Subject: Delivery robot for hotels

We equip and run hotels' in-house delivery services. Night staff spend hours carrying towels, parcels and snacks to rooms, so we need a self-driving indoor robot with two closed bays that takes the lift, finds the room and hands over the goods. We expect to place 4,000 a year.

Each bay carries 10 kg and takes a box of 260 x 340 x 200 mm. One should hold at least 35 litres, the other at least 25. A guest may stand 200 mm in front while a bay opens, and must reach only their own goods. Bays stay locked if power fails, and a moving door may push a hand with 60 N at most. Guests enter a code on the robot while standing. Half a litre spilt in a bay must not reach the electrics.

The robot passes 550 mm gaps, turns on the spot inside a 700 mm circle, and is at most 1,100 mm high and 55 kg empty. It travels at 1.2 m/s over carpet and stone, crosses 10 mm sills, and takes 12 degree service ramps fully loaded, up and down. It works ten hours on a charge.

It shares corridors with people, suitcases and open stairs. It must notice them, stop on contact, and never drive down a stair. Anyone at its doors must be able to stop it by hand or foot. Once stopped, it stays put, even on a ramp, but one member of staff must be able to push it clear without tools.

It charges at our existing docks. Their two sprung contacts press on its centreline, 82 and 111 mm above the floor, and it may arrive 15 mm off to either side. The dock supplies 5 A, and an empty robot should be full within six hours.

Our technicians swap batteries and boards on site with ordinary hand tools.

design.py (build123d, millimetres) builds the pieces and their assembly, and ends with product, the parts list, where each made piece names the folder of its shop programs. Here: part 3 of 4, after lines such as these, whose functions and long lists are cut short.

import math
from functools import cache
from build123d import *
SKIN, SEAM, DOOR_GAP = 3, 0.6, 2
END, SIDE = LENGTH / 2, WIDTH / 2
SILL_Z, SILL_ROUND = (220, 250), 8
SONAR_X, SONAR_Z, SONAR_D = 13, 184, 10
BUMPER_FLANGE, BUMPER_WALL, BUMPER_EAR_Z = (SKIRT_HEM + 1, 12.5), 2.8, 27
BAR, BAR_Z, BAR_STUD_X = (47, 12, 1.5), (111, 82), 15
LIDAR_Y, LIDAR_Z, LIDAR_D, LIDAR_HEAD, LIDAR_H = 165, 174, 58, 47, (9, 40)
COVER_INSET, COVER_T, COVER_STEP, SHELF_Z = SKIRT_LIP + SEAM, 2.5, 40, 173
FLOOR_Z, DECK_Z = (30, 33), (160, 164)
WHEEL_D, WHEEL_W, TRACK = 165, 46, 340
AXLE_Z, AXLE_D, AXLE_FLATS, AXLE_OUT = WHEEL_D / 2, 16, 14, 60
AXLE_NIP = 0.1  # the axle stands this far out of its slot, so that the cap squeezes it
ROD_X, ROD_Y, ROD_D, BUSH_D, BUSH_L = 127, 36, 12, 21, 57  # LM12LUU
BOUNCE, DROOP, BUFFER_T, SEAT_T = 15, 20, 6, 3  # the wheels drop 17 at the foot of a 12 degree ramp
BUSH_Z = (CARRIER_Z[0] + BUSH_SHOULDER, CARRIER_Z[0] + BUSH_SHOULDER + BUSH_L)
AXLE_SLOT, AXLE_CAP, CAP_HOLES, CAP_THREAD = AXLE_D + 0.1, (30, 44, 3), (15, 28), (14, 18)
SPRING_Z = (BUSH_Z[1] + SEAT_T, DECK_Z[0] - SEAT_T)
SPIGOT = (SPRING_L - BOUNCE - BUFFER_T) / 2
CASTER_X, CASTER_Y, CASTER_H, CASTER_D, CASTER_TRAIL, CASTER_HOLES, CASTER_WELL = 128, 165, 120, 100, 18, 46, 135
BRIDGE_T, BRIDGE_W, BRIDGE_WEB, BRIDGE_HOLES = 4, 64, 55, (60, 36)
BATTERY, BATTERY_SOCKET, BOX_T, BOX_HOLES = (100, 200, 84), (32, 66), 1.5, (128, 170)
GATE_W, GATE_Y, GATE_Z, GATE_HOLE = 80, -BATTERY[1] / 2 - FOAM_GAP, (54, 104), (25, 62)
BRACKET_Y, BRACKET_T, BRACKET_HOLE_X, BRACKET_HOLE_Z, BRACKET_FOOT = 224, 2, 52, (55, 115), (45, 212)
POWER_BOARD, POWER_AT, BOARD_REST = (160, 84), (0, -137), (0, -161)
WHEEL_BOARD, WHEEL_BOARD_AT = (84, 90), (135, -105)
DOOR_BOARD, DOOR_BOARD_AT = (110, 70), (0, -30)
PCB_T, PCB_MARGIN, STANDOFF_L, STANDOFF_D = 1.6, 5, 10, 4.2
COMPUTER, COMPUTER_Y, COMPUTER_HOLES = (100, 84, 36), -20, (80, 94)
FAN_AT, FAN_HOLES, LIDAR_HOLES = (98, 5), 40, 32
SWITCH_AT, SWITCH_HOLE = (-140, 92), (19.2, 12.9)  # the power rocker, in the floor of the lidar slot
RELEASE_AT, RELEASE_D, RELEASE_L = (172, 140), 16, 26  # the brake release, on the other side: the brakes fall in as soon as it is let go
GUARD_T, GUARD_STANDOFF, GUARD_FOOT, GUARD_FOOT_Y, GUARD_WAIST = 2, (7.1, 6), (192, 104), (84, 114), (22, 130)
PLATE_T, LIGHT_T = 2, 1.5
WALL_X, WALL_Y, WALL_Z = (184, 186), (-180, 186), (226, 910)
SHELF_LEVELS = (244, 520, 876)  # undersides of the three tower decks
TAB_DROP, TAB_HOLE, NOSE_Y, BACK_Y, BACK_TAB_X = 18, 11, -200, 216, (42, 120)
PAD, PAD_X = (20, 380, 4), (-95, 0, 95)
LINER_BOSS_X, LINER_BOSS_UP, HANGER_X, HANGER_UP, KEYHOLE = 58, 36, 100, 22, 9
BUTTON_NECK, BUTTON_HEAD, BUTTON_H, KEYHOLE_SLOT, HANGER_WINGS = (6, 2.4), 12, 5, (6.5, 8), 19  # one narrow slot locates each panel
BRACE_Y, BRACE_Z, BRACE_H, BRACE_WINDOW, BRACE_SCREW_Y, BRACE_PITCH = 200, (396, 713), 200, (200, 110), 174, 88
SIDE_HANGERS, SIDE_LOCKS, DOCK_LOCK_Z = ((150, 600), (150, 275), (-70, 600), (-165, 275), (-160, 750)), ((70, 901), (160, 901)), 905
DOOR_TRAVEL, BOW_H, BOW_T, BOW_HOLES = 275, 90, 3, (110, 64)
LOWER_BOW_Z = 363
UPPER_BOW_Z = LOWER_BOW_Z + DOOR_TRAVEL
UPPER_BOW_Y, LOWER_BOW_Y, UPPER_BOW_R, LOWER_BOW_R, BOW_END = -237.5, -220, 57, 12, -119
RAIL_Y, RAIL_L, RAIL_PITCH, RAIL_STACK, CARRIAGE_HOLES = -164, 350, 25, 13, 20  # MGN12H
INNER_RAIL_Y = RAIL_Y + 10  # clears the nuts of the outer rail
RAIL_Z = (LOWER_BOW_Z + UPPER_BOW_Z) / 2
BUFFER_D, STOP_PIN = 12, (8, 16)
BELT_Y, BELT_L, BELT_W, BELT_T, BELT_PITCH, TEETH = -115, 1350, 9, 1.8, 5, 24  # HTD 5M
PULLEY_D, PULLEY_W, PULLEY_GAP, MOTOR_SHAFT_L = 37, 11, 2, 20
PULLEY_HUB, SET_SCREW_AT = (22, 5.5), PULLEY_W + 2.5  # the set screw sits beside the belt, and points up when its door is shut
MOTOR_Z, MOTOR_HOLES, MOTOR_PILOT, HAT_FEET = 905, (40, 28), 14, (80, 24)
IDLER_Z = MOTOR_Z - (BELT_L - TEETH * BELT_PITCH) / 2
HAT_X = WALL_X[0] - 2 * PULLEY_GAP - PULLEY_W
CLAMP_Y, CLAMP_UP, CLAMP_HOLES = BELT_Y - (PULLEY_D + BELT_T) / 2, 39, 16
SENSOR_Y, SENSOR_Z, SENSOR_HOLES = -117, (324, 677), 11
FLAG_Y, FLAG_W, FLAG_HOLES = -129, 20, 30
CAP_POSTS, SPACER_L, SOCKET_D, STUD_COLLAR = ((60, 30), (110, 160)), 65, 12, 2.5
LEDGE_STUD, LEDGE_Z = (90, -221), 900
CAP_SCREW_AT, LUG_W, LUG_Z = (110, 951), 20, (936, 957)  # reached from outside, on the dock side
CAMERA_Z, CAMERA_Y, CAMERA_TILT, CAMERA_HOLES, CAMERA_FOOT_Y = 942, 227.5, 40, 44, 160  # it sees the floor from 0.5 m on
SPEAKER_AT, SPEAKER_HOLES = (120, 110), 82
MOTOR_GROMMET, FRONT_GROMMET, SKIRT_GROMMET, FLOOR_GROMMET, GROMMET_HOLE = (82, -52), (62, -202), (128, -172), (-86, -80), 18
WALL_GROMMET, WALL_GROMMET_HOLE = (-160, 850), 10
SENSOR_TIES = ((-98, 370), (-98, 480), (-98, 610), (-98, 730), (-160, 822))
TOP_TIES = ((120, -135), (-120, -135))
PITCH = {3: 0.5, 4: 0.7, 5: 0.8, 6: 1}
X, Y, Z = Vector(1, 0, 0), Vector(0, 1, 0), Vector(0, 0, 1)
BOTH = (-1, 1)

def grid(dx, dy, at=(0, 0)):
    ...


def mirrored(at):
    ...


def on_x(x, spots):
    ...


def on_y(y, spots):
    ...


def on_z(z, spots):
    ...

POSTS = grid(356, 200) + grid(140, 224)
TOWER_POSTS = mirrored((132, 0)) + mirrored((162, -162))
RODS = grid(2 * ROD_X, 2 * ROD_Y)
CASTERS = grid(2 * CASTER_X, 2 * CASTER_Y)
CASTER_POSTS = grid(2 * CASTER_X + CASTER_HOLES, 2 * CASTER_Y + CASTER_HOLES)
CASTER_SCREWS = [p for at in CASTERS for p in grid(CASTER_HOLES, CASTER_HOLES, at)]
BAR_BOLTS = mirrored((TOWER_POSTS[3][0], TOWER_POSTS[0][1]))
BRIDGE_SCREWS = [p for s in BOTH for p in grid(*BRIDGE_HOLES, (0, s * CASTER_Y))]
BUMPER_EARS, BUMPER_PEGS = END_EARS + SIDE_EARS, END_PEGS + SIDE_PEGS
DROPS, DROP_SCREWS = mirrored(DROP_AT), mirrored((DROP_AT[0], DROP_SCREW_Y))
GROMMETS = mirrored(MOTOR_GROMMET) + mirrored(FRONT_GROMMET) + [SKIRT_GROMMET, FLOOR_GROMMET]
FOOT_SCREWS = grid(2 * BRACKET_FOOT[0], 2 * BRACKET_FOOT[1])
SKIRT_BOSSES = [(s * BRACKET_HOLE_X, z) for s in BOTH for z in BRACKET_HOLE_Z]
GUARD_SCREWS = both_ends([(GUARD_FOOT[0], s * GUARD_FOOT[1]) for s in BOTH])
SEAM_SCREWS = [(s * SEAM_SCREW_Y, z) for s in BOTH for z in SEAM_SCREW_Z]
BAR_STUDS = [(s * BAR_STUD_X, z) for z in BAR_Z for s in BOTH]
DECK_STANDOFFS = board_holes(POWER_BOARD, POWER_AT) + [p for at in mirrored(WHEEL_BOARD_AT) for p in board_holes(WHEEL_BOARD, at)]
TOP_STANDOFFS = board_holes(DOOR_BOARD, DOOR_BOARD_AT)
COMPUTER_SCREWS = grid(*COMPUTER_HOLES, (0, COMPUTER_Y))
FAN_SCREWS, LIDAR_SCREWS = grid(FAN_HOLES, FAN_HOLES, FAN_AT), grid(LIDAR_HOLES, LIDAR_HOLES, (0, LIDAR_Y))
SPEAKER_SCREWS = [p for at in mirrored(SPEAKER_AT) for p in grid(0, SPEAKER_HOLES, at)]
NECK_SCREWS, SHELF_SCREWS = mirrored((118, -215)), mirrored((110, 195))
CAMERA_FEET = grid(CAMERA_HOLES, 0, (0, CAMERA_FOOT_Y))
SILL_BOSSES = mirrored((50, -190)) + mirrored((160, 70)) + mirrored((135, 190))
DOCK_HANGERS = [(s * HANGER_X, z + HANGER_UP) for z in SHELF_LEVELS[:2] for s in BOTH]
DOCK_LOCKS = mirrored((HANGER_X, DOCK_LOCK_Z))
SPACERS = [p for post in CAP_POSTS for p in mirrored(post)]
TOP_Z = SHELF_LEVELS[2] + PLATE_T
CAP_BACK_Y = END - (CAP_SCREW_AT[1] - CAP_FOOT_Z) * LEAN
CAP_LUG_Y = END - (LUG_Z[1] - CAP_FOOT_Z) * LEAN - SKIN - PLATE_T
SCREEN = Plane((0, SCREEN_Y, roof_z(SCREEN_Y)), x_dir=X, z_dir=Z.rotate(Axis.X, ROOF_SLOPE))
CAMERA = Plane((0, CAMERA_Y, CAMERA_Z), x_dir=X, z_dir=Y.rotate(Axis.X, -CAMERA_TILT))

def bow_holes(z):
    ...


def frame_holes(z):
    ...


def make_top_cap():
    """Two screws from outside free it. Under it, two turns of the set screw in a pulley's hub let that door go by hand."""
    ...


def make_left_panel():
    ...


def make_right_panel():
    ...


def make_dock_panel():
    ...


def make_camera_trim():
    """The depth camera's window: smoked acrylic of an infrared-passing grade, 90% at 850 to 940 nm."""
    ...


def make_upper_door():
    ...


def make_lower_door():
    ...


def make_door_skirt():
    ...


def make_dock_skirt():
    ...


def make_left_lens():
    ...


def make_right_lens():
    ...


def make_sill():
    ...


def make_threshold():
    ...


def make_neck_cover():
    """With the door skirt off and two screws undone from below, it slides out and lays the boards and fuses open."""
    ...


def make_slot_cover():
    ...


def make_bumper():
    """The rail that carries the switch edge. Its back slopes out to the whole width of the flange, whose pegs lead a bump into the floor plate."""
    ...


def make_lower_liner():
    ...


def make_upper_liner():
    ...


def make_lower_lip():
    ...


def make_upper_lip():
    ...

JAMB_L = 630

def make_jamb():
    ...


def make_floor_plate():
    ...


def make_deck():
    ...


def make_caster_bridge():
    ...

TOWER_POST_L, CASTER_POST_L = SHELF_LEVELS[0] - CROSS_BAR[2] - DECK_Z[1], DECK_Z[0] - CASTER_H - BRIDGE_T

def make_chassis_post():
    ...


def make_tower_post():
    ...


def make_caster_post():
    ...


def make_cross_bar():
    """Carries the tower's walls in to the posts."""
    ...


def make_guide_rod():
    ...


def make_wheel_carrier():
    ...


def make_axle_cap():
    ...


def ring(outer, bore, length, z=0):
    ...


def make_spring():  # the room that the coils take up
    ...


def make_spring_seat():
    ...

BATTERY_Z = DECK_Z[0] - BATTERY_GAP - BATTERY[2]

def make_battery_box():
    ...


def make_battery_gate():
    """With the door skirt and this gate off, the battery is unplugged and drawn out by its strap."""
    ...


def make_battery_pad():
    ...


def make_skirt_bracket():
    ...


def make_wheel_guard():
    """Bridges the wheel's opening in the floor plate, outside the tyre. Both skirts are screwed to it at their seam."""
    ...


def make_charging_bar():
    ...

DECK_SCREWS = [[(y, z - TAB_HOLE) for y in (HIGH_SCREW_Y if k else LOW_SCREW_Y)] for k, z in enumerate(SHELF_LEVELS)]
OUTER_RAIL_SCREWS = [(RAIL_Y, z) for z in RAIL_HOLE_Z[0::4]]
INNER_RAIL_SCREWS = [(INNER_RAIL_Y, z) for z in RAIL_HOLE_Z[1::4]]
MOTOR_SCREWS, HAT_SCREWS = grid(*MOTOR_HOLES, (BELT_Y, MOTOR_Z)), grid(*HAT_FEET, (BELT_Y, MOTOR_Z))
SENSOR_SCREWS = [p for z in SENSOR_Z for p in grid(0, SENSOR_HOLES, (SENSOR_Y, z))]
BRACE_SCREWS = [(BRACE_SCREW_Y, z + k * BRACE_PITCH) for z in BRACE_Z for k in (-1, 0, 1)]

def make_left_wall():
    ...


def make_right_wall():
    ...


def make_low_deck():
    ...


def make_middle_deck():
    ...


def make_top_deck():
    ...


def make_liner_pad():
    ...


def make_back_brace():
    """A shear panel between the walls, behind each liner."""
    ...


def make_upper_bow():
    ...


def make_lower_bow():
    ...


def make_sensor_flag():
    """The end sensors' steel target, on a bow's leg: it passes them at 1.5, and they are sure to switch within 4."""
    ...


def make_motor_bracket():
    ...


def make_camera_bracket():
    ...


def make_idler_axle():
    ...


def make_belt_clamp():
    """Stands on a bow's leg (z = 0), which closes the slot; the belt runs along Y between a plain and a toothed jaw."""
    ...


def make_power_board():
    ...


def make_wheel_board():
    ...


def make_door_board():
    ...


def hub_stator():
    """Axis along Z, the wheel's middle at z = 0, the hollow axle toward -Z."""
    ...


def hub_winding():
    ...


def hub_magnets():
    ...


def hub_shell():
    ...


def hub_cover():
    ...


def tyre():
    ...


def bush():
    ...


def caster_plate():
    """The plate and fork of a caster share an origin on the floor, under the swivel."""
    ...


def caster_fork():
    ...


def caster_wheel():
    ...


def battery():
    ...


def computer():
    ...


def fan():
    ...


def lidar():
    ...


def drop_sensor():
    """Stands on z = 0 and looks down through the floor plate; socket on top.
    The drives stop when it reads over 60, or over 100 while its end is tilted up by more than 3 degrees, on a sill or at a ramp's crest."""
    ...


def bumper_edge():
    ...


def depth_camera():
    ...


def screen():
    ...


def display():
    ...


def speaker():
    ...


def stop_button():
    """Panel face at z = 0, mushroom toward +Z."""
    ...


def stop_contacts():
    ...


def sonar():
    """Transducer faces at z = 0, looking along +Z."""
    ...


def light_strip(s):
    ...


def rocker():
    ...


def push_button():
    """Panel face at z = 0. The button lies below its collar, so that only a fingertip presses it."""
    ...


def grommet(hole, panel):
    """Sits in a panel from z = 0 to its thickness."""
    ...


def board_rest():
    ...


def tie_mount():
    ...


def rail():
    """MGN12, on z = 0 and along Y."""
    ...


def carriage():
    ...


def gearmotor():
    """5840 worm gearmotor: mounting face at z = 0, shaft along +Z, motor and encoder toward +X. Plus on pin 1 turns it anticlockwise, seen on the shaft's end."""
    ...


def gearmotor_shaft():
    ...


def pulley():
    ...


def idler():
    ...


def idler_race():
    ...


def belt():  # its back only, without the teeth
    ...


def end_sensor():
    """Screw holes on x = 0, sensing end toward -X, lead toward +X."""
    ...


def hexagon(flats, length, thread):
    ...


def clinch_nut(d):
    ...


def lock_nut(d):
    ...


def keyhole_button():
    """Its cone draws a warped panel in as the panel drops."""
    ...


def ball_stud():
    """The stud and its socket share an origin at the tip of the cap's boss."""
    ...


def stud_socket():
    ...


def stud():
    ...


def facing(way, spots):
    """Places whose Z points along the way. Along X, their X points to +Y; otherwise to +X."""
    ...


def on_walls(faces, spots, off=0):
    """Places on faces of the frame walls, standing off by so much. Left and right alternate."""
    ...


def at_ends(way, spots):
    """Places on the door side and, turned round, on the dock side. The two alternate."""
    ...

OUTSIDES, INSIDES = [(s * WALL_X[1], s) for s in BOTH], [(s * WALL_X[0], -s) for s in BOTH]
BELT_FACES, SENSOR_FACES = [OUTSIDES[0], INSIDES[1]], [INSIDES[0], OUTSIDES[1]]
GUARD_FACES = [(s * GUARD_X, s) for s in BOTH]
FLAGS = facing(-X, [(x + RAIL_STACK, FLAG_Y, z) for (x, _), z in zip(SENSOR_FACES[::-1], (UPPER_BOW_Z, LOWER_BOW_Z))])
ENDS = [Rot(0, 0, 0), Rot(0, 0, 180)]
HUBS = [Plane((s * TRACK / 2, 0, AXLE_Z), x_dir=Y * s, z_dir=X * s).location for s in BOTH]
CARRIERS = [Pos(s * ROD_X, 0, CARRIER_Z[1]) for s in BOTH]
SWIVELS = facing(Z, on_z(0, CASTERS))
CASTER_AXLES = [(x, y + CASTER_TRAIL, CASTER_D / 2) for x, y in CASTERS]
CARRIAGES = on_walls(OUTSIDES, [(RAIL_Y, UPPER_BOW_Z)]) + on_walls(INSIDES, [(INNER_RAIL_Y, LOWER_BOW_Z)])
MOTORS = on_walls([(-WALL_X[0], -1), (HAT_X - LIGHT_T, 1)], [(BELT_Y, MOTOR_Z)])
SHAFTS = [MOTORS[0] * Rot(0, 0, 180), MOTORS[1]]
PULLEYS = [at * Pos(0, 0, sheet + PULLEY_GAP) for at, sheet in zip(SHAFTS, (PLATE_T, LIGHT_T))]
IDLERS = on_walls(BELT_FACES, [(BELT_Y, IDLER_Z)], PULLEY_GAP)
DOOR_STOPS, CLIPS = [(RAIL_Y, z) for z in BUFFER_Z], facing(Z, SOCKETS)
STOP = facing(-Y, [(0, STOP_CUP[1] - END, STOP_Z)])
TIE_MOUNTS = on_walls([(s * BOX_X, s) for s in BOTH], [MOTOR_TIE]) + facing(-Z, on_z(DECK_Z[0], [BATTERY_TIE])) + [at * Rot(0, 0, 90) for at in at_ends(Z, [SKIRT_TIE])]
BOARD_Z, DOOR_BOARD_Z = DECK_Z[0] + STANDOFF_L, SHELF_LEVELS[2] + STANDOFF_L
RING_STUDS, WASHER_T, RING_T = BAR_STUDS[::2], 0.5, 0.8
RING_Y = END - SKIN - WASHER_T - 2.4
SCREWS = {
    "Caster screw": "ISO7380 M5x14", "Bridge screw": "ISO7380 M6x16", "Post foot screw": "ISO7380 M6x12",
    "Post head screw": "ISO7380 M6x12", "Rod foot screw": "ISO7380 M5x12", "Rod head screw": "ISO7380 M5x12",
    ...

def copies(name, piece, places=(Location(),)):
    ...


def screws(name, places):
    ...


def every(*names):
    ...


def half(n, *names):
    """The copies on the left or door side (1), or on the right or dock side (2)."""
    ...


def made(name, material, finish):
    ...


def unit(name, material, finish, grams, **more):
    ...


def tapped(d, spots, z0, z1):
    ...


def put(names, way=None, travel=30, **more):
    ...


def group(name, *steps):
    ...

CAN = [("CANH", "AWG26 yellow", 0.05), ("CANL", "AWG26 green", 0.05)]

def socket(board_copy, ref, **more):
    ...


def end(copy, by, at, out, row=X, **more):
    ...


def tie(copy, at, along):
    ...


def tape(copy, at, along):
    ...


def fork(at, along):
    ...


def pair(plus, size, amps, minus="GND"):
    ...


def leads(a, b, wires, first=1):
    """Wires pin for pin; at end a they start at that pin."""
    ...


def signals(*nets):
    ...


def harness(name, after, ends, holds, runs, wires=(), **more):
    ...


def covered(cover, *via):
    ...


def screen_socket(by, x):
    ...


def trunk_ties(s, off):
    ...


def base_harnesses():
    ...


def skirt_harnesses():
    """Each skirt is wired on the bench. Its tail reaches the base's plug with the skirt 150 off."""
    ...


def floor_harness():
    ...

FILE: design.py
def tower_harnesses():
    doors, fitted = "Door board-1", "Camera foot screw-1"
    climb = ("t1", 142, "t2", 139, "t3", 137, "t4", 137, "t5")
    yield harness("Power trunk", fitted, {"pwr": socket("Power board-1", "J9", after="Fan screw-1"), "top": socket(doors, "J1")},
                  {"t0": tape("Low deck-1", (120, -66, SHELF_LEVELS[0] - 3), (3, 2, 0)) | {"after": "@frame"}, **trunk_ties(1, 3), "t6": tape("Top deck-1", (110, 22, TOP_Z + 3), X)},
                  [covered("braid", "pwr", 115, [66, -108, 222], "t0", 125, [170, -40, 243], *climb, 130, [168, 25, 888], "t6", 110, [55, -2, 920], "top")],
                  leads("pwr", "top", pair("VSW", "AWG20", 0.6) + pair("VDOOR", "AWG20", 1) + CAN))
    port = (-COMPUTER[0] / 2, DECK_Z[1] + 20)
    yield harness("Data trunk", fitted,
                  {"net": end("Computer-1", "RJ45", (port[0], -28, port[1]), -X, Y, after="Fan screw-1"), "usb": end("Computer-1", "USB-C", (port[0], -9, port[1]), -X, Y, after="Fan screw-1"),
                   "screen": screen_socket("RJ45", -55), "camera": end("Depth camera-1", "USB-C", CAMERA.from_local_coords((-30, 0, 6)), -X, CAMERA.y_dir)},
                  {"y": fork((-135, -28, 220), (-3, -1, 1)), **trunk_ties(-1, 4.5)},
                  [["net", 80, "y"], ["usb", 85, "y"], ["y", 110, [-172, -39, 246], *climb],
                   ["t5", 290, [-170, 27, 890], [-120, 50, 930], [-65, 10, 945], "screen"], ["t5", 340, [-174, 32, 890], [-160, 110, 930], [-115, 198, 936], "camera"]],
                  cables=[{"kind": "slim Cat6 patch cable", "d": 3.8, "from": "net", "to": "screen"}, {"kind": "USB cable", "d": 3.5, "from": "usb", "to": "camera", "amps": 0.4}])
    yield harness("Screen power", fitted, {"top": socket(doors, "J6"), "screen": screen_socket("JST XH 2", 5)}, {},
                  [["top", 145, [14, 15, 925], [8, -20, 945], "screen"]], leads("top", "screen", pair("+12V", "AWG22", 0.7)))
    voice = {name: end(f"Speaker-{n}", "lead", (s * (SPEAKER_AT[0] - 16), SPEAKER_AT[1] - 20, SHELF_LEVELS[0] - 6), -X * s, Y) for n, s, name in ((1, -1, "left"), (2, 1, "right"))}
    yield harness("Speakers", "Speaker screw-1", {"pc": end("Computer-1", "JST PH 4", (34, -30, DECK_Z[1] + COMPUTER[2]), Z, after="@frame"), **voice},
                  {"t": tape("Low deck-1", (0, 50, SHELF_LEVELS[0] - 1.6), Y)},
                  [["pc", 125, [28, -32, 224], [3, 0, 229], "t"], ["t", 125, "left"], ["t", 125, "right"]],
                  leads("pc", "left", pair("L+", "AWG26", 0.6, "L-")) + leads("pc", "right", pair("R+", "AWG26", 0.6, "R-"), 3))
    for n, s, level in ((1, -1, "Upper"), (2, 1, "Lower")):
        d, tail = level[0], (MOTORS[n - 1] * Pos(102, 0, -17)).position
        first, second = ("M1_U", "M2_U") if n == 1 else ("M2_L", "M1_L")  # the board crosses the lower motor's poles at J3
        yield harness(f"{level} door motor", fitted, {"top": socket(doors, f"J{1 + n}", keyed="by its length"), "motor": end(f"Door motor-{n}", "JST PH 6", tail, Y)},
                      {"t": tape("Top deck-1", (s * 100, -12, TOP_Z + 2), X)}, [["top", 80, [s * 64, -30, 908], "t", 90 if n == 1 else 75, [s * 135, 4, 895], "motor"]],
                      leads("top", "motor", pair(first, "AWG24", 0.7, second) + pair("+3V3", "AWG26", 0.02) + signals(f"A_{d}", f"B_{d}")))
        face, wall_copy = SENSOR_FACES[2 - n][0], "Right wall-1" if n == 1 else "Left wall-1"
        sensors = {name: end(f"End sensor-{3 - n + 2 * k}", "lead", (face + 3, SENSOR_Y + 6, z), Y, Z) for k, (name, z) in enumerate(zip(("low", "high"), SENSOR_Z))}
        way = [[195, -160, 843], [185, *WALL_GROMMET], [170, -162, 860], [166, -170, 886], [135, -172, 888]] if n == 1 else [[-170, -168, 885], [-135, -172, 888]]
        yield harness(f"{level} door sensors", fitted, {"top": socket(doors, f"J{3 + n}", keyed="by its length"), **sensors},
                      {**{f"t{k}": tie(wall_copy, (face + 2, y, z), Z) | {"after": "@frame"} for k, (y, z) in enumerate(SENSOR_TIES, 1)},
                       "t6": tie("Top deck-1", (*TOP_TIES[n - 1], TOP_Z + 2), Y)},
                      [["low", 55, "t1", 114, "t2", 135, "t3", 125, "t4"], ["high", 65, "t4"],
                       covered("sleeve", "t4", 120, "t5", 165 if n == 1 else 150, *way, "t6", 145, [-s * 80, -85, 890], [-s * 42, -64, 910], "top")],
                      [wire for k, name in enumerate(sensors) for wire in leads("top", name, pair("+12VS", "AWG26", 0.01) + signals(f"{name.upper()}_{d}"), 1 + 3 * k)])


def harnesses():
    return [*base_harnesses(), *skirt_harnesses(), floor_harness(), *tower_harnesses()]


if __name__ == "__main__":
    assembly = Compound(children=[
        *copies("Top cap", make_top_cap()),  # Top cap
        *copies("Left panel", make_left_panel()),  # Left panel
        *copies("Right panel", make_right_panel()),  # Right panel
        *copies("Dock panel", make_dock_panel()),  # Dock panel
        *copies("Camera trim", make_camera_trim()),  # Camera trim
        *copies("Upper door", make_upper_door()),  # Upper door
        *copies("Lower door", make_lower_door()),  # Lower door
        *copies("Door skirt", make_door_skirt()),  # Door skirt
        *copies("Dock skirt", make_dock_skirt()),  # Dock skirt
        *copies("Left lens", make_left_lens(), ENDS),  # Left lens
        *copies("Right lens", make_right_lens(), ENDS),  # Right lens
        *copies("Sill", make_sill()),  # Sill
        *copies("Threshold", make_threshold()),  # Threshold
        *copies("Neck cover", make_neck_cover()),  # Neck cover
        *copies("Slot cover", make_slot_cover()),  # Slot cover
        *copies("Bumper", make_bumper(), ENDS),  # Bumper
        *copies("Lower liner", make_lower_liner()),  # Lower liner
        *copies("Upper liner", make_upper_liner()),  # Upper liner
        *copies("Lower lip", make_lower_lip()),  # Lower lip
        *copies("Upper lip", make_upper_lip()),  # Upper lip
        *copies("Jamb", make_jamb(), (Pos(WALL_X[0] + 1, WALL_Y[0], SILL_Z[1] + 1), Pos(-WALL_X[0] - 1, WALL_Y[0], SILL_Z[1] + 1 + JAMB_L) * Rot(0, 180, 0))),  # Jamb
        *copies("Floor plate", make_floor_plate()),  # Floor plate
        *copies("Deck", make_deck()),  # Deck
        *copies("Caster bridge", make_caster_bridge(), facing(Z, on_z(FLOOR_Z[1], grid(0, 2 * CASTER_Y)))),  # Caster bridge
        *copies("Chassis post", make_chassis_post(), facing(Z, on_z(FLOOR_Z[1], POSTS))),  # Chassis post
        *copies("Tower post", make_tower_post(), facing(Z, on_z(DECK_Z[1], TOWER_POSTS))),  # Tower post
        *copies("Caster post", make_caster_post(), facing(Z, on_z(CASTER_H + BRIDGE_T, CASTER_POSTS))),  # Caster post
        *copies("Cross bar", make_cross_bar(), [Pos(0, y, DECK_Z[1] + TOWER_POST_L) for _, y in TOWER_POSTS[::2]]),  # Cross bar
        *copies("Guide rod", make_guide_rod(), facing(Z, on_z(FLOOR_Z[1], RODS))),  # Guide rod
        *copies("Wheel carrier", make_wheel_carrier(), CARRIERS),  # Wheel carrier
        *copies("Axle cap", make_axle_cap(), [at * Pos(0, 0, AXLE_NIP) for at in CARRIERS]),  # Axle cap
        *copies("Spring", make_spring(), facing(Z, on_z(SPRING_Z[0], RODS))),  # Spring
        *copies("Spring seat", make_spring_seat(), facing(Z, on_z(BUSH_Z[1], RODS)) + facing(-Z, on_z(DECK_Z[0], RODS))),  # Spring seat
        *copies("Battery box", make_battery_box()),  # Battery box
        *copies("Battery gate", make_battery_gate()),  # Battery gate
        *copies("Battery pad", make_battery_pad(), facing(Y, [(0, GATE_Y, GATE_Z[1] - 13)])),  # Battery pad
        *copies("Skirt bracket", make_skirt_bracket(), ENDS[::-1]),  # Skirt bracket
        *copies("Wheel guard", make_wheel_guard(), ENDS[::-1]),  # Wheel guard
        *copies("Charging bar", make_charging_bar(), facing(Y, [(0, END, z) for z in BAR_Z])),  # Charging bar
        *copies("Left wall", make_left_wall()),  # Left wall
        *copies("Right wall", make_right_wall()),  # Right wall
        *copies("Low deck", make_low_deck()),  # Low deck
        *copies("Middle deck", make_middle_deck()),  # Middle deck
        *copies("Top deck", make_top_deck()),  # Top deck
        *copies("Back brace", make_back_brace(), [Pos(0, 0, z) for z in BRACE_Z]),  # Back brace
        *copies("Liner pad", make_liner_pad(), facing(Z, [(x, -5, z + PLATE_T) for z in SHELF_LEVELS[:2] for x in PAD_X])),  # Liner pad

        *copies("Upper bow", make_upper_bow(), [Pos(0, 0, UPPER_BOW_Z)]),  # Upper bow
        *copies("Lower bow", make_lower_bow(), [Pos(0, 0, LOWER_BOW_Z)]),  # Lower bow
        *copies("Sensor flag", make_sensor_flag(), FLAGS),  # Sensor flag
        *copies("Motor bracket", make_motor_bracket(), [Pos(0, BELT_Y, MOTOR_Z)]),  # Motor bracket
        *copies("Camera bracket", make_camera_bracket()),  # Camera bracket
        *copies("Idler axle", make_idler_axle(), on_walls(BELT_FACES, [(BELT_Y, IDLER_Z)])),  # Idler axle
        *copies("Belt clamp", make_belt_clamp(), facing(X, on_x(-WALL_X[1] - RAIL_STACK, [(CLAMP_Y, UPPER_BOW_Z + CLAMP_UP)]) + on_x(WALL_X[0] - RAIL_STACK, [(CLAMP_Y, LOWER_BOW_Z + CLAMP_UP)]))),  # Belt clamp
        *copies("Power board", make_power_board(), [Pos(*POWER_AT, BOARD_Z)]),  # Power board
        *copies("Wheel board", make_wheel_board(), facing(Z, on_z(BOARD_Z, mirrored(WHEEL_BOARD_AT)))),  # Wheel board
        *copies("Door board", make_door_board(), [Pos(*DOOR_BOARD_AT, DOOR_BOARD_Z)]),  # Door board
        *copies("Hub stator", hub_stator(), HUBS),  # Hub stator
        *copies("Hub winding", hub_winding(), HUBS),  # Hub winding
        *copies("Hub encoder", ring(68, 46, 5, -16), HUBS),  # Hub encoder
        *copies("Hub brake", ring(65, 21, 16.7, -8), HUBS),  # Hub brake
        *copies("Hub shell", hub_shell(), HUBS),  # Hub shell
        *copies("Hub magnets", hub_magnets(), HUBS),  # Hub magnets
        *copies("Hub cover", hub_cover(), HUBS),  # Hub cover
        *copies("Hub bearing", ring(35, 17.04, 9.9), [at * Pos(0, 0, z) for z in (-23, 9.1) for at in HUBS]),  # Hub bearing
        *copies("Tyre", tyre(), HUBS),  # Tyre
        *copies("Bush", bush(), facing(Z, on_z(BUSH_Z[0], RODS))),  # Bush
        *copies("Bump washer", ring(18, ROD_D + 0.1, BUFFER_T), facing(Z, on_z(FLOOR_Z[1], RODS) + on_z(SPRING_Z[1] - SPIGOT - BUFFER_T, RODS))),  # Bump washer
        *copies("Caster plate", caster_plate(), SWIVELS),  # Caster plate
        *copies("Caster fork", caster_fork(), SWIVELS),  # Caster fork
        *copies("Caster wheel", caster_wheel(), facing(X, CASTER_AXLES)),  # Caster wheel
        *copies("Battery", battery(), [Pos(0, 0, BATTERY_Z)]),  # Battery
        *copies("Computer", computer(), [Pos(0, COMPUTER_Y, DECK_Z[1])]),  # Computer
        *copies("Fan", fan(), [Pos(*FAN_AT, DECK_Z[1])]),  # Fan
        *copies("Lidar", lidar(), [Pos(0, LIDAR_Y, LIDAR_Z)]),  # Lidar
        *copies("Lidar spacer", ring(6, 3.2, LIDAR_Z - DECK_Z[1]), facing(Z, on_z(DECK_Z[1], LIDAR_SCREWS))),  # Lidar spacer
        *copies("Drop sensor", drop_sensor(), at_ends(Z, on_z(FLOOR_Z[1], DROPS))),  # Drop sensor
        *copies("Bumper edge", bumper_edge(), ENDS),  # Bumper edge
        *copies("Depth camera", depth_camera(), [CAMERA.location]),  # Depth camera
        *copies("Screen", screen(), [SCREEN.location]),  # Screen
        *copies("Display", display(), [SCREEN.location]),  # Display
        *copies("Speaker", speaker(), [Pos(*at, SHELF_LEVELS[0]) * Rot(180, 0, 90) for at in mirrored(SPEAKER_AT)]),  # Speaker
        *copies("Stop button", stop_button(), STOP),  # Stop button
        *copies("Stop contacts", stop_contacts(), STOP),  # Stop contacts
        *copies("Sonar", sonar(), facing(-Y, [(0, -END, SONAR_Z)])),  # Sonar
        *copies("Left light", light_strip(-1), ENDS),  # Left light
        *copies("Right light", light_strip(1), ENDS),  # Right light
        *copies("Power switch", rocker(), [Pos(*SWITCH_AT, SHELF_Z)]),  # Power switch
        *copies("Release switch", push_button(), [Pos(*RELEASE_AT, SHELF_Z)]),  # Release switch
        *copies("Deck grommet", grommet(GROMMET_HOLE, DECK_Z[1] - DECK_Z[0]), facing(Z, on_z(DECK_Z[0], GROMMETS))),  # Deck grommet
        *copies("Wall grommet", grommet(WALL_GROMMET_HOLE, PLATE_T), facing(X, on_x(WALL_X[0], [WALL_GROMMET]))),  # Wall grommet
        *copies("Board rest", board_rest(), [Pos(*BOARD_REST, DECK_Z[1])]),  # Board rest
        *copies("Tie mount", tie_mount(), TIE_MOUNTS),  # Tie mount
        *copies("Rail", rail(), on_walls(OUTSIDES, [(RAIL_Y, RAIL_Z)]) + on_walls(INSIDES, [(INNER_RAIL_Y, RAIL_Z)])),  # Rail
        *copies("Carriage", carriage(), CARRIAGES),  # Carriage
        *copies("Door motor", gearmotor(), MOTORS),  # Door motor
        *copies("Door motor shaft", gearmotor_shaft(), SHAFTS),  # Door motor shaft
        *copies("Pulley", pulley(), PULLEYS),  # Pulley
        *copies("Idler", idler(), IDLERS),  # Idler
        *copies("Idler race", idler_race(), IDLERS),  # Idler race
        *copies("Belt", belt(), on_walls(BELT_FACES, [(BELT_Y, (MOTOR_Z + IDLER_Z) / 2)], PULLEY_GAP + 1)),  # Belt
        *copies("Stop pin", ring(STOP_PIN[0], 4, STOP_PIN[1]), on_walls(BELT_FACES, DOOR_STOPS)),  # Stop pin
        *copies("Door buffer", ring(BUFFER_D, STOP_PIN[0] + 0.06, STOP_PIN[1]), on_walls(BELT_FACES, DOOR_STOPS)),  # Door buffer
        *copies("End sensor", end_sensor(), on_walls(SENSOR_FACES, [(SENSOR_Y, z) for z in SENSOR_Z])),  # End sensor
        *copies("Cap spacer", hexagon(8, SPACER_L, 4), facing(Z, on_z(TOP_Z, SPACERS))),  # Cap spacer
        *copies("Ball stud", ball_stud(), CLIPS),  # Ball stud
        *copies("Stud grommet", stud_socket(), CLIPS),  # Stud grommet
        *copies("Side sleeve", keyhole_button(), on_walls(INSIDES, SIDE_HANGERS, -PLATE_T)),  # Side sleeve
        *copies("Dock sleeve", keyhole_button(), facing(-Y, on_y(BACK_Y + PLATE_T, DOCK_HANGERS))),  # Dock sleeve
        *copies("Rail nut", clinch_nut(3), on_walls(INSIDES, OUTER_RAIL_SCREWS) + on_walls(OUTSIDES, INNER_RAIL_SCREWS)),  # Rail nut
        *copies("Sensor nut", clinch_nut(3), on_walls(BELT_FACES, SENSOR_SCREWS)),  # Sensor nut
        *copies("Speaker nut", clinch_nut(3), facing(Z, on_z(SHELF_LEVELS[0] + PLATE_T, SPEAKER_SCREWS))),  # Speaker nut
        *copies("Camera nut", clinch_nut(3), facing(-Z, on_z(SHELF_LEVELS[2], CAMERA_FEET))),  # Camera nut
        *copies("Bracket nut", clinch_nut(3), on_walls(INSIDES[1:], HAT_SCREWS, LIGHT_T)),  # Bracket nut
        *copies("Low deck nut", clinch_nut(4), on_walls(INSIDES, DECK_SCREWS[0], PLATE_T)),  # Low deck nut
        *copies("Middle deck nut", clinch_nut(4), on_walls(INSIDES, DECK_SCREWS[1], PLATE_T)),  # Middle deck nut
        *copies("Top deck nut", clinch_nut(4), on_walls(INSIDES, DECK_SCREWS[2], PLATE_T)),  # Top deck nut
        *copies("Brace nut", clinch_nut(4), on_walls(INSIDES, BRACE_SCREWS, PLATE_T)),  # Brace nut
        *copies("Ledge nut", clinch_nut(4), facing(-Z, on_z(LEDGE_Z - PLATE_T, mirrored(LEDGE_STUD)))),  # Ledge nut
        *copies("Cap nut", clinch_nut(3), facing(-Y, on_y(CAP_LUG_Y, mirrored(CAP_SCREW_AT)))),  # Cap nut
        *copies("Foot nut", clinch_nut(4), at_ends(Z, on_z(FLOOR_Z[1] + BRACKET_T, FOOT_SCREWS[:2]))),  # Foot nut
        *copies("Guard nut", clinch_nut(4), facing(Z, on_z(FLOOR_Z[1] + GUARD_T, GUARD_SCREWS))),  # Guard nut
        *copies("Flag nut", clinch_nut(3), [at * Pos(*spot, LIGHT_T) for spot in grid(0, FLAG_HOLES) for at in FLAGS]),  # Flag nut
        *copies("Bumper nut", clinch_nut(4), at_ends(Z, on_z(FLOOR_Z[1], BUMPER_EARS))),  # Bumper nut
        *copies("Gate nut", clinch_nut(4), facing(Y, on_y(GATE_Y + BOX_T, mirrored(GATE_HOLE)))),  # Gate nut
        *copies("Caster nut", lock_nut(5), facing(Z, on_z(CASTER_H + BRIDGE_T, [p for p in CASTER_SCREWS if p not in CASTER_POSTS]))),  # Caster nut
        *copies("Bridge nut", lock_nut(6), facing(Z, on_z(FLOOR_Z[1] + BRIDGE_T, BRIDGE_SCREWS))),  # Bridge nut
        *copies("Cross bar nut", lock_nut(6), facing(-Z, on_z(DECK_Z[1] + TOWER_POST_L, BAR_BOLTS))),  # Cross bar nut
        *copies("Deck standoff", ring(STANDOFF_D, 3, STANDOFF_L), facing(Z, on_z(DECK_Z[0], DECK_STANDOFFS))),  # Deck standoff
        *copies("Top standoff", ring(STANDOFF_D, 3, STANDOFF_L), facing(Z, on_z(SHELF_LEVELS[2], TOP_STANDOFFS))),  # Top standoff
        *copies("Guard standoff", ring(GUARD_STANDOFF[0], 4, GUARD_STANDOFF[1]), on_walls(GUARD_FACES, SEAM_SCREWS)),  # Guard standoff
        *copies("Bar stud", stud(), facing(-Y, on_y(END + BAR[2], BAR_STUDS))),  # Bar stud
        *copies("Bar washer", ring(7, 3.2, WASHER_T), facing(-Y, on_y(END - SKIN, BAR_STUDS))),  # Bar washer
        *copies("Bar nut", hexagon(5.5, 2.4, 3), facing(-Y, on_y(END - SKIN - WASHER_T, BAR_STUDS))),  # Bar nut
        *copies("Terminal washer", ring(7, 3.2, WASHER_T), facing(-Y, on_y(RING_Y - RING_T, RING_STUDS))),  # Terminal washer
        *copies("Terminal nut", lock_nut(3), facing(-Y, on_y(RING_Y - RING_T - WASHER_T, RING_STUDS))),  # Terminal nut
        *screws("Caster screw", facing(-Z, on_z(CASTER_H - 2.5, CASTER_SCREWS))),  # Caster screw
        *screws("Bridge screw", facing(-Z, on_z(FLOOR_Z[0], BRIDGE_SCREWS))),  # Bridge screw
        *screws("Post foot screw", facing(-Z, on_z(FLOOR_Z[0], POSTS))),  # Post foot screw
        *screws("Post head screw", facing(Z, on_z(DECK_Z[1], POSTS))),  # Post head screw
        *screws("Rod foot screw", facing(-Z, on_z(FLOOR_Z[0], RODS))),  # Rod foot screw
        *screws("Rod head screw", facing(Z, on_z(DECK_Z[1], RODS))),  # Rod head screw
        *screws("Caster post screw", facing(Z, on_z(DECK_Z[1], CASTER_POSTS))),  # Caster post screw
        *screws("Axle screw", [at * Pos(x, y, AXLE_NIP + AXLE_CAP[2]) for x, y in grid(*CAP_HOLES) for at in CARRIERS]),  # Axle screw
        *screws("Tower foot screw", facing(-Z, on_z(DECK_Z[0], TOWER_POSTS))),  # Tower foot screw
        *screws("Cross bar screw", facing(Z, on_z(SHELF_LEVELS[0] + PLATE_T, BAR_BOLTS))),  # Cross bar screw
        *screws("Neck screw", facing(-Z, on_z(DECK_Z[0], NECK_SCREWS))),  # Neck screw
        *screws("Shelf screw", facing(Z, on_z(SHELF_Z, SHELF_SCREWS))),  # Shelf screw
        *screws("Gate screw", facing(-Y, on_y(GATE_Y - PLATE_T, mirrored(GATE_HOLE)))),  # Gate screw
        *screws("Stop pin screw", on_walls(SENSOR_FACES, DOOR_STOPS)),  # Stop pin screw
        *screws("Tower screw", facing(Z, on_z(SHELF_LEVELS[0] + PLATE_T, TOWER_POSTS))),  # Tower screw
        *screws("Box screw", facing(-Z, on_z(DECK_Z[0] - BOX_T, grid(*BOX_HOLES)))),  # Box screw
        *screws("Lidar screw", facing(-Z, on_z(DECK_Z[0], LIDAR_SCREWS))),  # Lidar screw
        *screws("Computer screw", facing(Z, on_z(DECK_Z[1] + 2, COMPUTER_SCREWS))),  # Computer screw
        *screws("Fan screw", facing(Z, on_z(DECK_Z[1] + 10, FAN_SCREWS))),  # Fan screw
        *screws("Base board screw", facing(Z, on_z(BOARD_Z + PCB_T, DECK_STANDOFFS))),  # Base board screw
        *screws("Door board screw", facing(Z, on_z(DOOR_BOARD_Z + PCB_T, TOP_STANDOFFS))),  # Door board screw
        *screws("Skirt screw", at_ends(Y, on_y(BRACKET_T - BRACKET_Y, SKIRT_BOSSES))),  # Skirt screw
        *screws("Foot screw", facing(-Z, on_z(FLOOR_Z[0], FOOT_SCREWS))),  # Foot screw
        *screws("Guard screw", facing(-Z, on_z(FLOOR_Z[0], GUARD_SCREWS))),  # Guard screw
        *screws("Seam screw", on_walls(GUARD_FACES, SEAM_SCREWS, GUARD_STANDOFF[1] + SKIN)),  # Seam screw
        *screws("Flag screw", [at * Pos(*spot, -BOW_T) * Rot(180, 0, 0) for spot in grid(0, FLAG_HOLES) for at in FLAGS]),  # Flag screw
        *screws("Bumper screw", at_ends(-Z, on_z(BUMPER_EAR_Z, BUMPER_EARS))),  # Bumper screw
        *screws("Sill screw", facing(Z, on_z(SHELF_LEVELS[0] + PLATE_T, SILL_BOSSES))),  # Sill screw
        *screws("Low deck screw", on_walls(OUTSIDES, DECK_SCREWS[0])),  # Low deck screw
        *screws("Middle deck screw", on_walls(OUTSIDES, DECK_SCREWS[1])),  # Middle deck screw
        *screws("Top deck screw", on_walls(OUTSIDES, DECK_SCREWS[2])),  # Top deck screw
        *screws("Rail screw", on_walls(OUTSIDES, OUTER_RAIL_SCREWS, 3.5) + on_walls(INSIDES, INNER_RAIL_SCREWS, 3.5)),  # Rail screw
        *screws("Carriage screw", [at * Pos(x, y, RAIL_STACK + BOW_T) for at in CARRIAGES for x, y in grid(CARRIAGE_HOLES, CARRIAGE_HOLES)]),  # Carriage screw
        *screws("Clamp screw", [p for face, z in zip(BELT_FACES, (UPPER_BOW_Z, LOWER_BOW_Z)) for p in on_walls([face], grid(CLAMP_HOLES, 0, (CLAMP_Y, z + CLAMP_UP)), RAIL_STACK + BOW_T)]),  # Clamp screw
        *screws("Upper door screw", facing(Y, on_y(UPPER_BOW_Y + BOW_T, bow_holes(UPPER_BOW_Z) + frame_holes(UPPER_BOW_Z)))),  # Upper door screw
        *screws("Lower door screw", facing(Y, on_y(LOWER_BOW_Y + BOW_T, bow_holes(LOWER_BOW_Z)))),  # Lower door screw
        *screws("Motor screw", on_walls([OUTSIDES[0], (HAT_X, 1)], MOTOR_SCREWS)),  # Motor screw
        *screws("Bracket screw", on_walls(OUTSIDES[1:], HAT_SCREWS)),  # Bracket screw
        *screws("Pulley screw", facing(Z, [(at * Pos(0, PULLEY_HUB[0] / 2, SET_SCREW_AT)).position for at in PULLEYS])),  # Pulley screw
        *screws("Tension screw", on_walls(SENSOR_FACES, [(BELT_Y, IDLER_Z)])),  # Tension screw
        *screws("Idler screw", on_walls(BELT_FACES, [(BELT_Y, IDLER_Z)], PULLEY_GAP + PULLEY_W)),  # Idler screw
        *screws("Sensor screw", on_walls(SENSOR_FACES, SENSOR_SCREWS, 6)),  # Sensor screw
        *screws("Liner screw", facing(Y, [(s * LINER_BOSS_X, BACK_Y + PLATE_T, z + LINER_BOSS_UP) for z in SHELF_LEVELS[:2] for s in BOTH])),  # Liner screw
        *screws("Side hanger", on_walls(INSIDES, SIDE_HANGERS, BUTTON_H - PLATE_T)),  # Side hanger
        *screws("Side lock screw", on_walls(INSIDES, SIDE_LOCKS)),  # Side lock screw
        *screws("Dock hanger", facing(-Y, on_y(BACK_Y + PLATE_T - BUTTON_H, DOCK_HANGERS))),  # Dock hanger
        *screws("Dock lock screw", facing(-Y, on_y(BACK_Y, DOCK_LOCKS))),  # Dock lock screw
        *screws("Spacer screw", facing(-Z, on_z(SHELF_LEVELS[2], SPACERS))),  # Spacer screw
        *screws("Cap screw", facing(Y, on_y(CAP_BACK_Y, mirrored(CAP_SCREW_AT)))),  # Cap screw
        *screws("Brace screw", on_walls(OUTSIDES, BRACE_SCREWS)),  # Brace screw
        *screws("Drop sensor screw", at_ends(Z, on_z(FLOOR_Z[1] + 2, DROP_SCREWS))),  # Drop sensor screw
        *screws("Speaker screw", facing(-Z, on_z(SHELF_LEVELS[0] - 2, SPEAKER_SCREWS))),  # Speaker screw
        *screws("Camera foot screw", facing(Z, on_z(TOP_Z + LIGHT_T, CAMERA_FEET))),  # Camera foot screw
        *screws("Camera screw", [CAMERA.location * p for p in facing(-Z, on_z(-LIGHT_T, grid(CAMERA_HOLES, 0)))]),  # Camera screw
    ])

    HUB_MOTOR = "6.5 inch brushless servo hub motor 24 V 160 W, 8 N m, with 1400 line encoder, Hall sensors and spring-applied 6 N m brake"
    CASTER = "swivel castor 100 mm, short offset, 120 high, plate 60 x 60, 400 N"
    GUIDE = "linear guide MGN12H, rail 350 mm with ball carriage"
    GEARMOTOR = "DC worm gear motor 5840, 24 V 15 W, 50:1, 60 rpm, 1 N m, self-locking, shaft 8 x 20, with Hall encoder"
    IDLER = "idler pulley HTD 5M, 24 teeth, on ball bearings, 8 mm bore"
    TOUCH_PANEL = "10.1 inch Android touch screen with cover glass, 12 V 8 W"
    BUTTON = "keyhole button 4.3 x 6 x 2.4, conical head 12"
    LED_STRIP = "flexible LED strip 12 V 1 W, ice blue, self-adhesive"
    pieces = {
        **made("Top cap", "ABS", "#f4f1ea plastic"),
        **made("Left panel", "ABS", "#f4f1ea plastic"),
        **made("Right panel", "ABS", "#f4f1ea plastic"),
        **made("Dock panel", "ABS", "#f4f1ea plastic"),
        **made("Camera trim", "acrylic", "#59616e plastic"),
        **made("Upper door", "PC-ABS", "#f4f1ea plastic"),
        **made("Lower door", "PC-ABS", "#f4f1ea plastic"),
        **made("Door skirt", "PC-ABS", "#f4f1ea plastic"),
        **made("Dock skirt", "PC-ABS", "#f4f1ea plastic"),
        **made("Left lens", "PC", "#cfe2ff plastic"),
        **made("Right lens", "PC", "#cfe2ff plastic"),
        **made("Sill", "ABS", "#f4f1ea plastic"),
        **made("Threshold", "ABS", "#f4f1ea plastic"),
        **made("Neck cover", "ABS", "#c9c7c2 plastic"),
        **made("Slot cover", "ABS", "#c9c7c2 plastic"),
        **made("Bumper", "PC-ABS", "black plastic"),
        **made("Lower liner", "PP", "#d5d6d8 plastic"),
        **made("Upper liner", "PP", "#d5d6d8 plastic"),
        **made("Lower lip", "PP", "#d5d6d8 plastic"),
        **made("Upper lip", "PP", "#d5d6d8 plastic"),
        **made("Jamb", "PVC", "black plastic"),
        **made("Floor plate", "mild steel S235", "black paint"),
        **made("Deck", "aluminium 5052-H32", "aluminium"),
        **made("Caster bridge", "mild steel S235", "zinc steel"),
        **made("Chassis post", "free-cutting steel 11SMnPb30", "zinc steel"),
        **made("Tower post", "free-cutting steel 11SMnPb30", "zinc steel"),
        **made("Caster post", "free-cutting steel 11SMnPb30", "zinc steel"),
        **made("Cross bar", "mild steel S235", "zinc steel"),
        **made("Guide rod", "hardened shaft steel", "steel"),
        **made("Wheel carrier", "aluminium 6061-T6", "aluminium"),
        **made("Axle cap", "mild steel S235", "zinc steel"),
        **made("Spring", "spring steel", "blackened steel"),
        **made("Spring seat", "PA6", "white plastic"),
        **made("Battery box", "galvanised steel DX51D", "zinc steel"),
        **made("Battery gate", "galvanised steel DX51D", "zinc steel"),
        **made("Battery pad", "foam", "black foam"),
        **made("Skirt bracket", "galvanised steel DX51D", "zinc steel"),
        **made("Wheel guard", "galvanised steel DX51D", "zinc steel"),
        **made("Charging bar", "brass C260", "nickel"),
        **made("Left wall", "aluminium 5052-H32", "aluminium"),
        **made("Right wall", "aluminium 5052-H32", "aluminium"),
        **made("Low deck", "galvanised steel DX51D", "zinc steel"),
        **made("Middle deck", "galvanised steel DX51D", "zinc steel"),
        **made("Top deck", "aluminium 5052-H32", "aluminium"),
        **made("Back brace", "aluminium 5052-H32", "aluminium"),
        **made("Liner pad", "rubber EPDM", "black rubber"),
        **made("Upper bow", "aluminium 5052-H32", "aluminium"),
        **made("Lower bow", "aluminium 5052-H32", "aluminium"),
        **made("Sensor flag", "galvanised steel DX51D", "zinc steel"),
        **made("Motor bracket", "galvanised steel DX51D", "zinc steel"),
        **made("Camera bracket", "galvanised steel DX51D", "zinc steel"),
        **made("Idler axle", "stainless steel 303", "steel"),
        **made("Belt clamp", "acetal (POM)", "black plastic"),
        **made("Power board", "FR4", "green"),
        **made("Wheel board", "FR4", "green"),
        **made("Door board", "FR4", "green"),
        "Hub stator": unit(HUB_MOTOR, "steel", "steel", 1150),
        "Hub winding": unit(HUB_MOTOR, "copper", "copper", 480),
        "Hub encoder": unit(HUB_MOTOR, "FR4", "green plastic", 25),
        "Hub brake": unit(HUB_MOTOR, "steel", "blackened steel", 350),
        "Hub shell": unit(HUB_MOTOR, "steel", "aluminium", 900),
        "Hub magnets": unit(HUB_MOTOR, "steel", "nickel", 200),
        "Hub cover": unit(HUB_MOTOR, "aluminium", "aluminium", 175),
        "Hub bearing": unit(HUB_MOTOR, "steel", "steel", 40),
        "Tyre": unit(HUB_MOTOR, "TPU", "black rubber", 450),
        "Bush": unit("linear ball bushing LM12LUU, 12 x 21 x 57", "steel", "steel", 80),
        "Bump washer": unit("rubber buffer washer 12 x 18 x 6", "rubber NBR", "black rubber", 1),
        "Caster plate": unit(CASTER, "steel", "zinc steel", 110),
        "Caster fork": unit(CASTER, "steel", "zinc steel", 150),
        "Caster wheel": unit(CASTER, "TPU", "grey rubber", 145),
        "Battery": unit("lithium-ion battery pack 25.2 V 25 Ah with protection board (BMS) and thermistor, XT60 socket and pull strap", "ABS", "#24508f plastic", 3600),
        "Computer": unit("fanless navigation computer 12 V 12 W with IMU, CAN, Wi-Fi, 4G and audio amplifier", "aluminium", "dark grey paint", 480),
        "Fan": unit("fan 50 x 10, 12 V 1 W", "PBT", "black plastic", 18),
        "Lidar": unit("2D lidar sensor 25 m, 5 V 2 W", "PC", "black plastic", 130, threads=tapped(3, grid(LIDAR_HOLES, LIDAR_HOLES), 0, 7)),
        "Lidar spacer": unit("round spacer 3.2 x 6 x 10", "aluminium", "aluminium", 0.5),
        "Drop sensor": unit("infrared cliff sensor, measuring 20 to 150 mm, pulse-width output, 3.3 V 0.05 W", "ABS", "black plastic", 3),
        "Bumper edge": unit("safety switch edge 6 x 10, made to length, with 8k2 end resistor and moulded socket", "rubber EPDM", "black rubber", 60),
        "Depth camera": unit("depth camera module, USB 5 V 2 W", "aluminium", "black plastic", 30, threads=tapped(3, grid(CAMERA_HOLES, 0), 0, 6)),
        "Screen": unit(TOUCH_PANEL, "glass", "black plastic", 520),
        "Display": unit(TOUCH_PANEL, "glass", "#38b6f0 plastic", 140),
        "Speaker": unit("box speaker 8 ohm 3 W", "ABS", "black plastic", 35),
        "Stop button": unit("emergency stop mushroom head 22 mm, knob 30 across, twist release", "PA6", "#c0281e plastic", 20, threads=[{"male": True, "d": 22, "pitch": 1, "from": [0, 0, 0], "to": [0, 0, -14]}]),
        "Stop contacts": unit("emergency stop switch block 2 NC, 24 V 3 A, with ring nut", "PA6", "black plastic", 25, threads=[{"male": False, "d": 22, "pitch": 1, "from": [0, 0, -SKIN], "to": [0, 0, -SKIN - 12]}]),
        "Sonar": unit("ultrasonic distance sensor 3.3 V 0.05 W", "ABS", "#8b8d92 plastic", 9),
        "Left light": unit(LED_STRIP, "silicone", "white plastic", 4),
        "Right light": unit(LED_STRIP + ", lead at the left", "silicone", "white plastic", 4),
        "Power switch": {"bought": "SWITCH rocker"},
        "Release switch": unit("momentary push button switch 16 mm, spring return, 1 NO, 30 V DC 3 A, snap-in, with guard collar", "PA6", "black plastic", 8),
        "Deck grommet": unit("rubber grommet 14 x 18 x 4", "rubber EPDM", "black rubber", 2),
        "Wall grommet": unit("rubber grommet 6 x 10 x 2", "rubber EPDM", "black rubber", 1),
        "Board rest": unit("self-adhesive circuit board support, 6 mm", "PA6", "white plastic", 1),
        "Tie mount": unit("self-adhesive cable tie mount 19 x 19", "PA6", "white plastic", 1),
        "Rail": unit(GUIDE, "steel", "steel", 225),
        "Carriage": unit(GUIDE, "steel", "steel", 54, threads=tapped(3, grid(CARRIAGE_HOLES, CARRIAGE_HOLES), RAIL_STACK, RAIL_STACK - 4.5)),
        "Door motor": unit(GEARMOTOR, "steel", "zinc steel", 360, threads=tapped(3, grid(*MOTOR_HOLES), 0, -8)),
        "Door motor shaft": unit(GEARMOTOR, "steel", "steel", 14),
        "Pulley": unit("timing pulley HTD 5M, 24 teeth, with hub, 8 mm bore", "aluminium", "aluminium", 28, threads=[{"male": False, "d": 4, "pitch": PITCH[4], "from": [0, PULLEY_HUB[0] / 2, SET_SCREW_AT], "to": [0, 4, SET_SCREW_AT]}]),
        "Idler": unit(IDLER, "aluminium", "aluminium", 28),
        "Idler race": unit(IDLER, "steel", "steel", 4),
        "Belt": unit("timing belt HTD 1350-5M-9", "rubber CR", "black rubber", 45),
        "Stop pin": unit("round steel spacer M4, 8 x 16, tapped through", "steel", "zinc steel", 5, threads=tapped(4, [(0, 0)], 0, STOP_PIN[1])),
        "Door buffer": unit("rubber sleeve 8 x 12 x 16", "rubber NBR", "black rubber", 1),
        "End sensor": unit("flat inductive proximity sensor 5 mm, NPN, 12 V 0.1 W", "ABS", "#d9a21b plastic", 12),
        "Cap spacer": unit("hex spacer M4 x 65, female", "brass", "brass", 24, threads=tapped(4, [(0, 0)], 0, SPACER_L)),
        "Ball stud": unit("ball stud M4 x 6", "steel", "zinc steel", 4, threads=[{"male": True, "d": 4, "pitch": PITCH[4], "from": [0, 0, -2.5], "to": [0, 0, -8.5]}]),
        "Stud grommet": unit("rubber grommet for a 7 mm ball stud, 40 N", "rubber EPDM", "black rubber", 1),
        "Side sleeve": unit(BUTTON, "steel", "zinc steel", 1.8),
        "Dock sleeve": unit(BUTTON, "steel", "zinc steel", 1.8),
        "Rail nut": {"bought": "CLINCH M3"},
        "Sensor nut": {"bought": "CLINCH M3"},
        "Speaker nut": {"bought": "CLINCH M3"},
        "Camera nut": {"bought": "CLINCH M3"},
        "Bracket nut": {"bought": "CLINCH M3"},
        "Low deck nut": {"bought": "CLINCH M4"},
        "Middle deck nut": {"bought": "CLINCH M4"},
        "Top deck nut": {"bought": "CLINCH M4"},
        "Brace nut": {"bought": "CLINCH M4"},
        "Ledge nut": {"bought": "CLINCH M4"},
        "Cap nut": {"bought": "CLINCH M3"},
        "Foot nut": {"bought": "CLINCH M4"},
        "Guard nut": {"bought": "CLINCH M4"},
        "Flag nut": {"bought": "CLINCH M3"},
        "Bumper nut": {"bought": "CLINCH M4"},
        "Gate nut": {"bought": "CLINCH M4"},
        "Caster nut": {"bought": "ISO7040 M5"},
        "Bridge nut": {"bought": "ISO7040 M6"},
        "Cross bar nut": {"bought": "ISO7040 M6"},
        "Deck standoff": {"bought": "STANDOFF M3x10"},
        "Top standoff": {"bought": "STANDOFF M3x10"},
        "Guard standoff": {"bought": "STANDOFF M4x6"},
        "Bar stud": {"bought": "STUD M3x16"},
        "Bar washer": {"bought": "ISO7089 M3"},
        "Bar nut": {"bought": "ISO4032 M3"},
        "Terminal washer": {"bought": "DIN137 M3"},
        "Terminal nut": {"bought": "ISO10511 M3"},
        **{name: {"bought": size} for name, size in SCREWS.items()},
        "Seam screw": {"bought": SCREWS["Seam screw"], "finish": "white paint"},
    }

    SIDES = ((1, -1, "left"), (2, 1, "right"))
    DOORS = ((1, "upper", -DOOR_TRAVEL), (2, "lower", DOOR_TRAVEL))
    HUB_FIXED, HUB_TURNING = ("Hub stator", "Hub winding", "Hub encoder", "Hub brake"), ("Hub shell", "Hub magnets", "Hub cover", "Hub bearing", "Tyre")
    bodies, joints, stops, springs, couples, drives = {"frame": []}, [], [], [], [], []

    def joint(name, kind, on, at, axis, members, **more):
        bodies[name] = members
        joints.append({"name": name, "type": kind, "on": on, "moves": name, "at": list(at), "axis": list(axis), **more})

    for n, s, side in SIDES:
        strut = f"{side} suspension"
        joint(strut, "slide", "frame", (s * ROD_X, -ROD_Y, AXLE_Z), Z,
              half(n, "Wheel carrier", "Bush", "Axle cap", "Axle screw", *HUB_FIXED) + half(n, "Spring seat")[:2], range=[-DROOP, BOUNCE])
        joint(f"{side} wheel", "hinge", strut, (s * TRACK / 2, 0, AXLE_Z), X, half(n, *HUB_TURNING))
        stops += [{"joint": strut, "at": -DROOP, "between": [f"Wheel carrier-{n}", f"Bump washer-{n}"]},
                  {"joint": strut, "at": BOUNCE, "between": [f"Spring seat-{n}", f"Bump washer-{n + 4}"]}]
        springs += [{"copy": f"Spring-{k}", "from": [strut, [*RODS[k - 1], SPRING_Z[0]]], "to": ["frame", [*RODS[k - 1], SPRING_Z[1]]]} for k in (n, n + 2)]
        drives.append({"joint": f"{side} wheel", "by": [f"Hub stator-{n}", f"Hub shell-{n}"], "rated": 8, "peak": 15, "speed": 1200, "brake": True})
    for k, (at, axle) in enumerate(zip(CASTERS, CASTER_AXLES), 1):
        joint(f"caster {k} swivel", "hinge", "frame", (*at, CASTER_H - 8), Z, [f"Caster fork-{k}"])
        joint(f"caster {k} wheel", "hinge", f"caster {k} swivel", axle, X, [f"Caster wheel-{k}"])
    for n, level, travel in DOORS:
        name, (face, s) = f"{level} door", BELT_FACES[n - 1]
        x, title = face + s * (PULLEY_GAP + PULLEY_W / 2), level.capitalize()
        joint(name, "slide", "frame", (x, CLAMP_Y, RAIL_Z - travel / 2), Z,
              every(f"{title} door", f"{title} bow", f"{title} door screw") + half(n, "Belt clamp", "Sensor flag", "Flag nut", "Flag screw") + every("Carriage")[2 * n - 2:2 * n]
              + every("Clamp screw")[2 * n - 2:2 * n] + every("Carriage screw")[8 * n - 8:8 * n], range=sorted([0, travel]))
        joint(f"{level} pulley", "hinge", "frame", (x, BELT_Y, MOTOR_Z), X, half(n, "Door motor shaft", "Pulley", "Pulley screw"))
        joint(f"{level} idler", "hinge", "frame", (x, BELT_Y, IDLER_Z), X, [f"Idler-{n}"])
        stops += [{"joint": name, "at": at, "between": [f"{title} bow-1", buffer]} for at, buffer in zip(sorted([0, travel]), half(n, "Door buffer"))]
        couples += [{"follows": f"{level} pulley", "drive": name, "ratio": -360 / (TEETH * BELT_PITCH), "between": [f"Pulley-{n}", f"Belt clamp-{n}"], "belt": f"Belt-{n}"},
                    {"follows": f"{level} idler", "drive": f"{level} pulley", "between": [f"Idler-{n}", f"Pulley-{n}"], "belt": f"Belt-{n}"}]
        drives.append({"joint": name, "by": [f"Door motor-{n}", f"Door motor shaft-{n}"], "rated": 50, "peak": 50, "speed": 120, "brake": True})

    clinched = {
        "Floor plate-1": every("Bumper nut"), "Deck-1": every("Deck standoff"), "Battery box-1": every("Gate nut"), "Motor bracket-1": every("Bracket nut"),
        "Low deck-1": every("Low deck nut", "Speaker nut"), "Middle deck-1": every("Middle deck nut"), "Top deck-1": every("Top deck nut", "Camera nut", "Top standoff", "Ledge nut", "Cap nut"),
        "Left wall-1": half(1, "Rail nut", "Sensor nut"), "Right wall-1": half(2, "Rail nut", "Sensor nut"), "Back brace-1": every("Brace nut")[:6], "Back brace-2": every("Brace nut")[6:],
        "Skirt bracket-1": half(1, "Foot nut"), "Skirt bracket-2": half(2, "Foot nut"), "Charging bar-1": every("Bar stud")[:2], "Charging bar-2": every("Bar stud")[2:],
        **{f"Wheel guard-{n}": half(n, "Guard nut", "Guard standoff") for n in (1, 2)}, **{f"Sensor flag-{n}": half(n, "Flag nut") for n in (1, 2)},
    }
    taped = {
        "Deck-1": ["Tie mount-3", "Board rest-1"], "Battery gate-1": ["Battery pad-1"], "Battery box-1": ["Tie mount-1", "Tie mount-2"],
        "Low deck-1": ["Threshold-1", *every("Liner pad")[:3]], "Middle deck-1": every("Liner pad")[3:], "Dock panel-1": ["Camera trim-1"], "Top cap-1": ["Screen-1"],
        **{f"{side} lens-{n}": [f"{side} light-{n}"] for side in ("Left", "Right") for n in (1, 2)},
        **{f"Caster bridge-{n}": [f"Tie mount-{n + 3}"] for n in (1, 2)}, **{f"Bumper-{n}": [f"Bumper edge-{n}"] for n in (1, 2)},
    }
    joins = [
        *([copy, sheet, "press"] for sheet, parts in clinched.items() for copy in parts),
        *([copy, ground, "glue"] for ground, parts in taped.items() for copy in parts),
        *([f"Bush-{k}", f"Wheel carrier-{2 - k % 2}", "glue"] for k in range(1, 5)),
        *([f"Bump washer-{k}", "Floor plate-1" if k < 5 else f"Spring seat-{k}", "glue"] for k in range(1, 9)),
        *([f"Door buffer-{k}", f"Stop pin-{k}", "glue"] for k in range(1, 5)),
        *([copy, "Top cap-1", "glue"] for copy in every("Stud grommet")),
        *([f"{side} lens-{n}", skirt, "glue"] for side in ("Left", "Right") for n, skirt in ((1, "Door skirt-1"), (2, "Dock skirt-1"))),
        ["Jamb-1", "Right wall-1", "glue"], ["Jamb-2", "Left wall-1", "glue"], ["Sonar-1", "Door skirt-1", "glue"],
        *([f"{level} lip-1", f"{level} liner-1", "weld"] for level in ("Lower", "Upper")),
        *([*clip, "snap"] for clip in zip(every("Stud grommet"), every("Ball stud"))),
        *([copy, "Deck-1", "snap"] for copy in every("Deck grommet")), ["Wall grommet-1", "Right wall-1", "snap"],
        *([copy, "Slot cover-1", "snap"] for copy in every("Power switch", "Release switch")),
    ]

    def wheel_steps(n, s, side):
        return [group(f"{side} drive", put(f"Wheel carrier-{n}"), put(half(n, "Bush"), Z, 60), put(half(n, *HUB_FIXED, *HUB_TURNING), Z, 120),
                      put(f"Axle cap-{n}", Z), put(half(n, "Axle screw"), Z)),
                put(f"@{side} drive", Z, 180)]

    def guard_steps(n, s, side):
        return [group(f"{side} guard", put(f"Wheel guard-{n}"), put(half(n, "Guard nut"), Z), put(half(n, "Guard standoff"), -X * s)), put(f"@{side} guard", X * s)]

    def flag_steps(n):
        return [group(f"flag {n}", put(f"Sensor flag-{n}"), put(half(n, "Flag nut"), -X)), put(f"@flag {n}", path=[[0, 30, 0], [30, 0, 0], [0, 330, 0]]), put(half(n, "Flag screw"), X)]

    def bridge_steps(n):
        return [group(f"casters {n}", put(f"Caster bridge-{n}"),
                      *(put([f"Caster {part}-{k}" for part in ("plate", "fork", "wheel")], -Z, 70) for k in (2 * n - 1, 2 * n)),
                      put(every("Caster screw")[8 * n - 8:8 * n], -Z), put(every("Caster nut")[6 * n - 6:6 * n], Z), put(every("Caster post")[2 * n - 2:2 * n], Z)),
                put(f"@casters {n}", Z, 60)]

    def skirt_steps(n, s, name, *fittings, last=()):
        inside = -Y * s
        return [group(f"bracket {n}", put(f"Skirt bracket-{n}"), put(half(n, "Foot nut"), Z)),
                group(name.lower(), put(f"{name}-1"), put(half(n, "Left lens", "Right lens"), inside, 60), put(half(n, "Left light", "Right light"), inside, 60),
                      *fittings, put(f"@bracket {n}", inside), put(half(n, "Skirt screw"), inside), *last),
                put("@" + name.lower(), -inside, 260)]
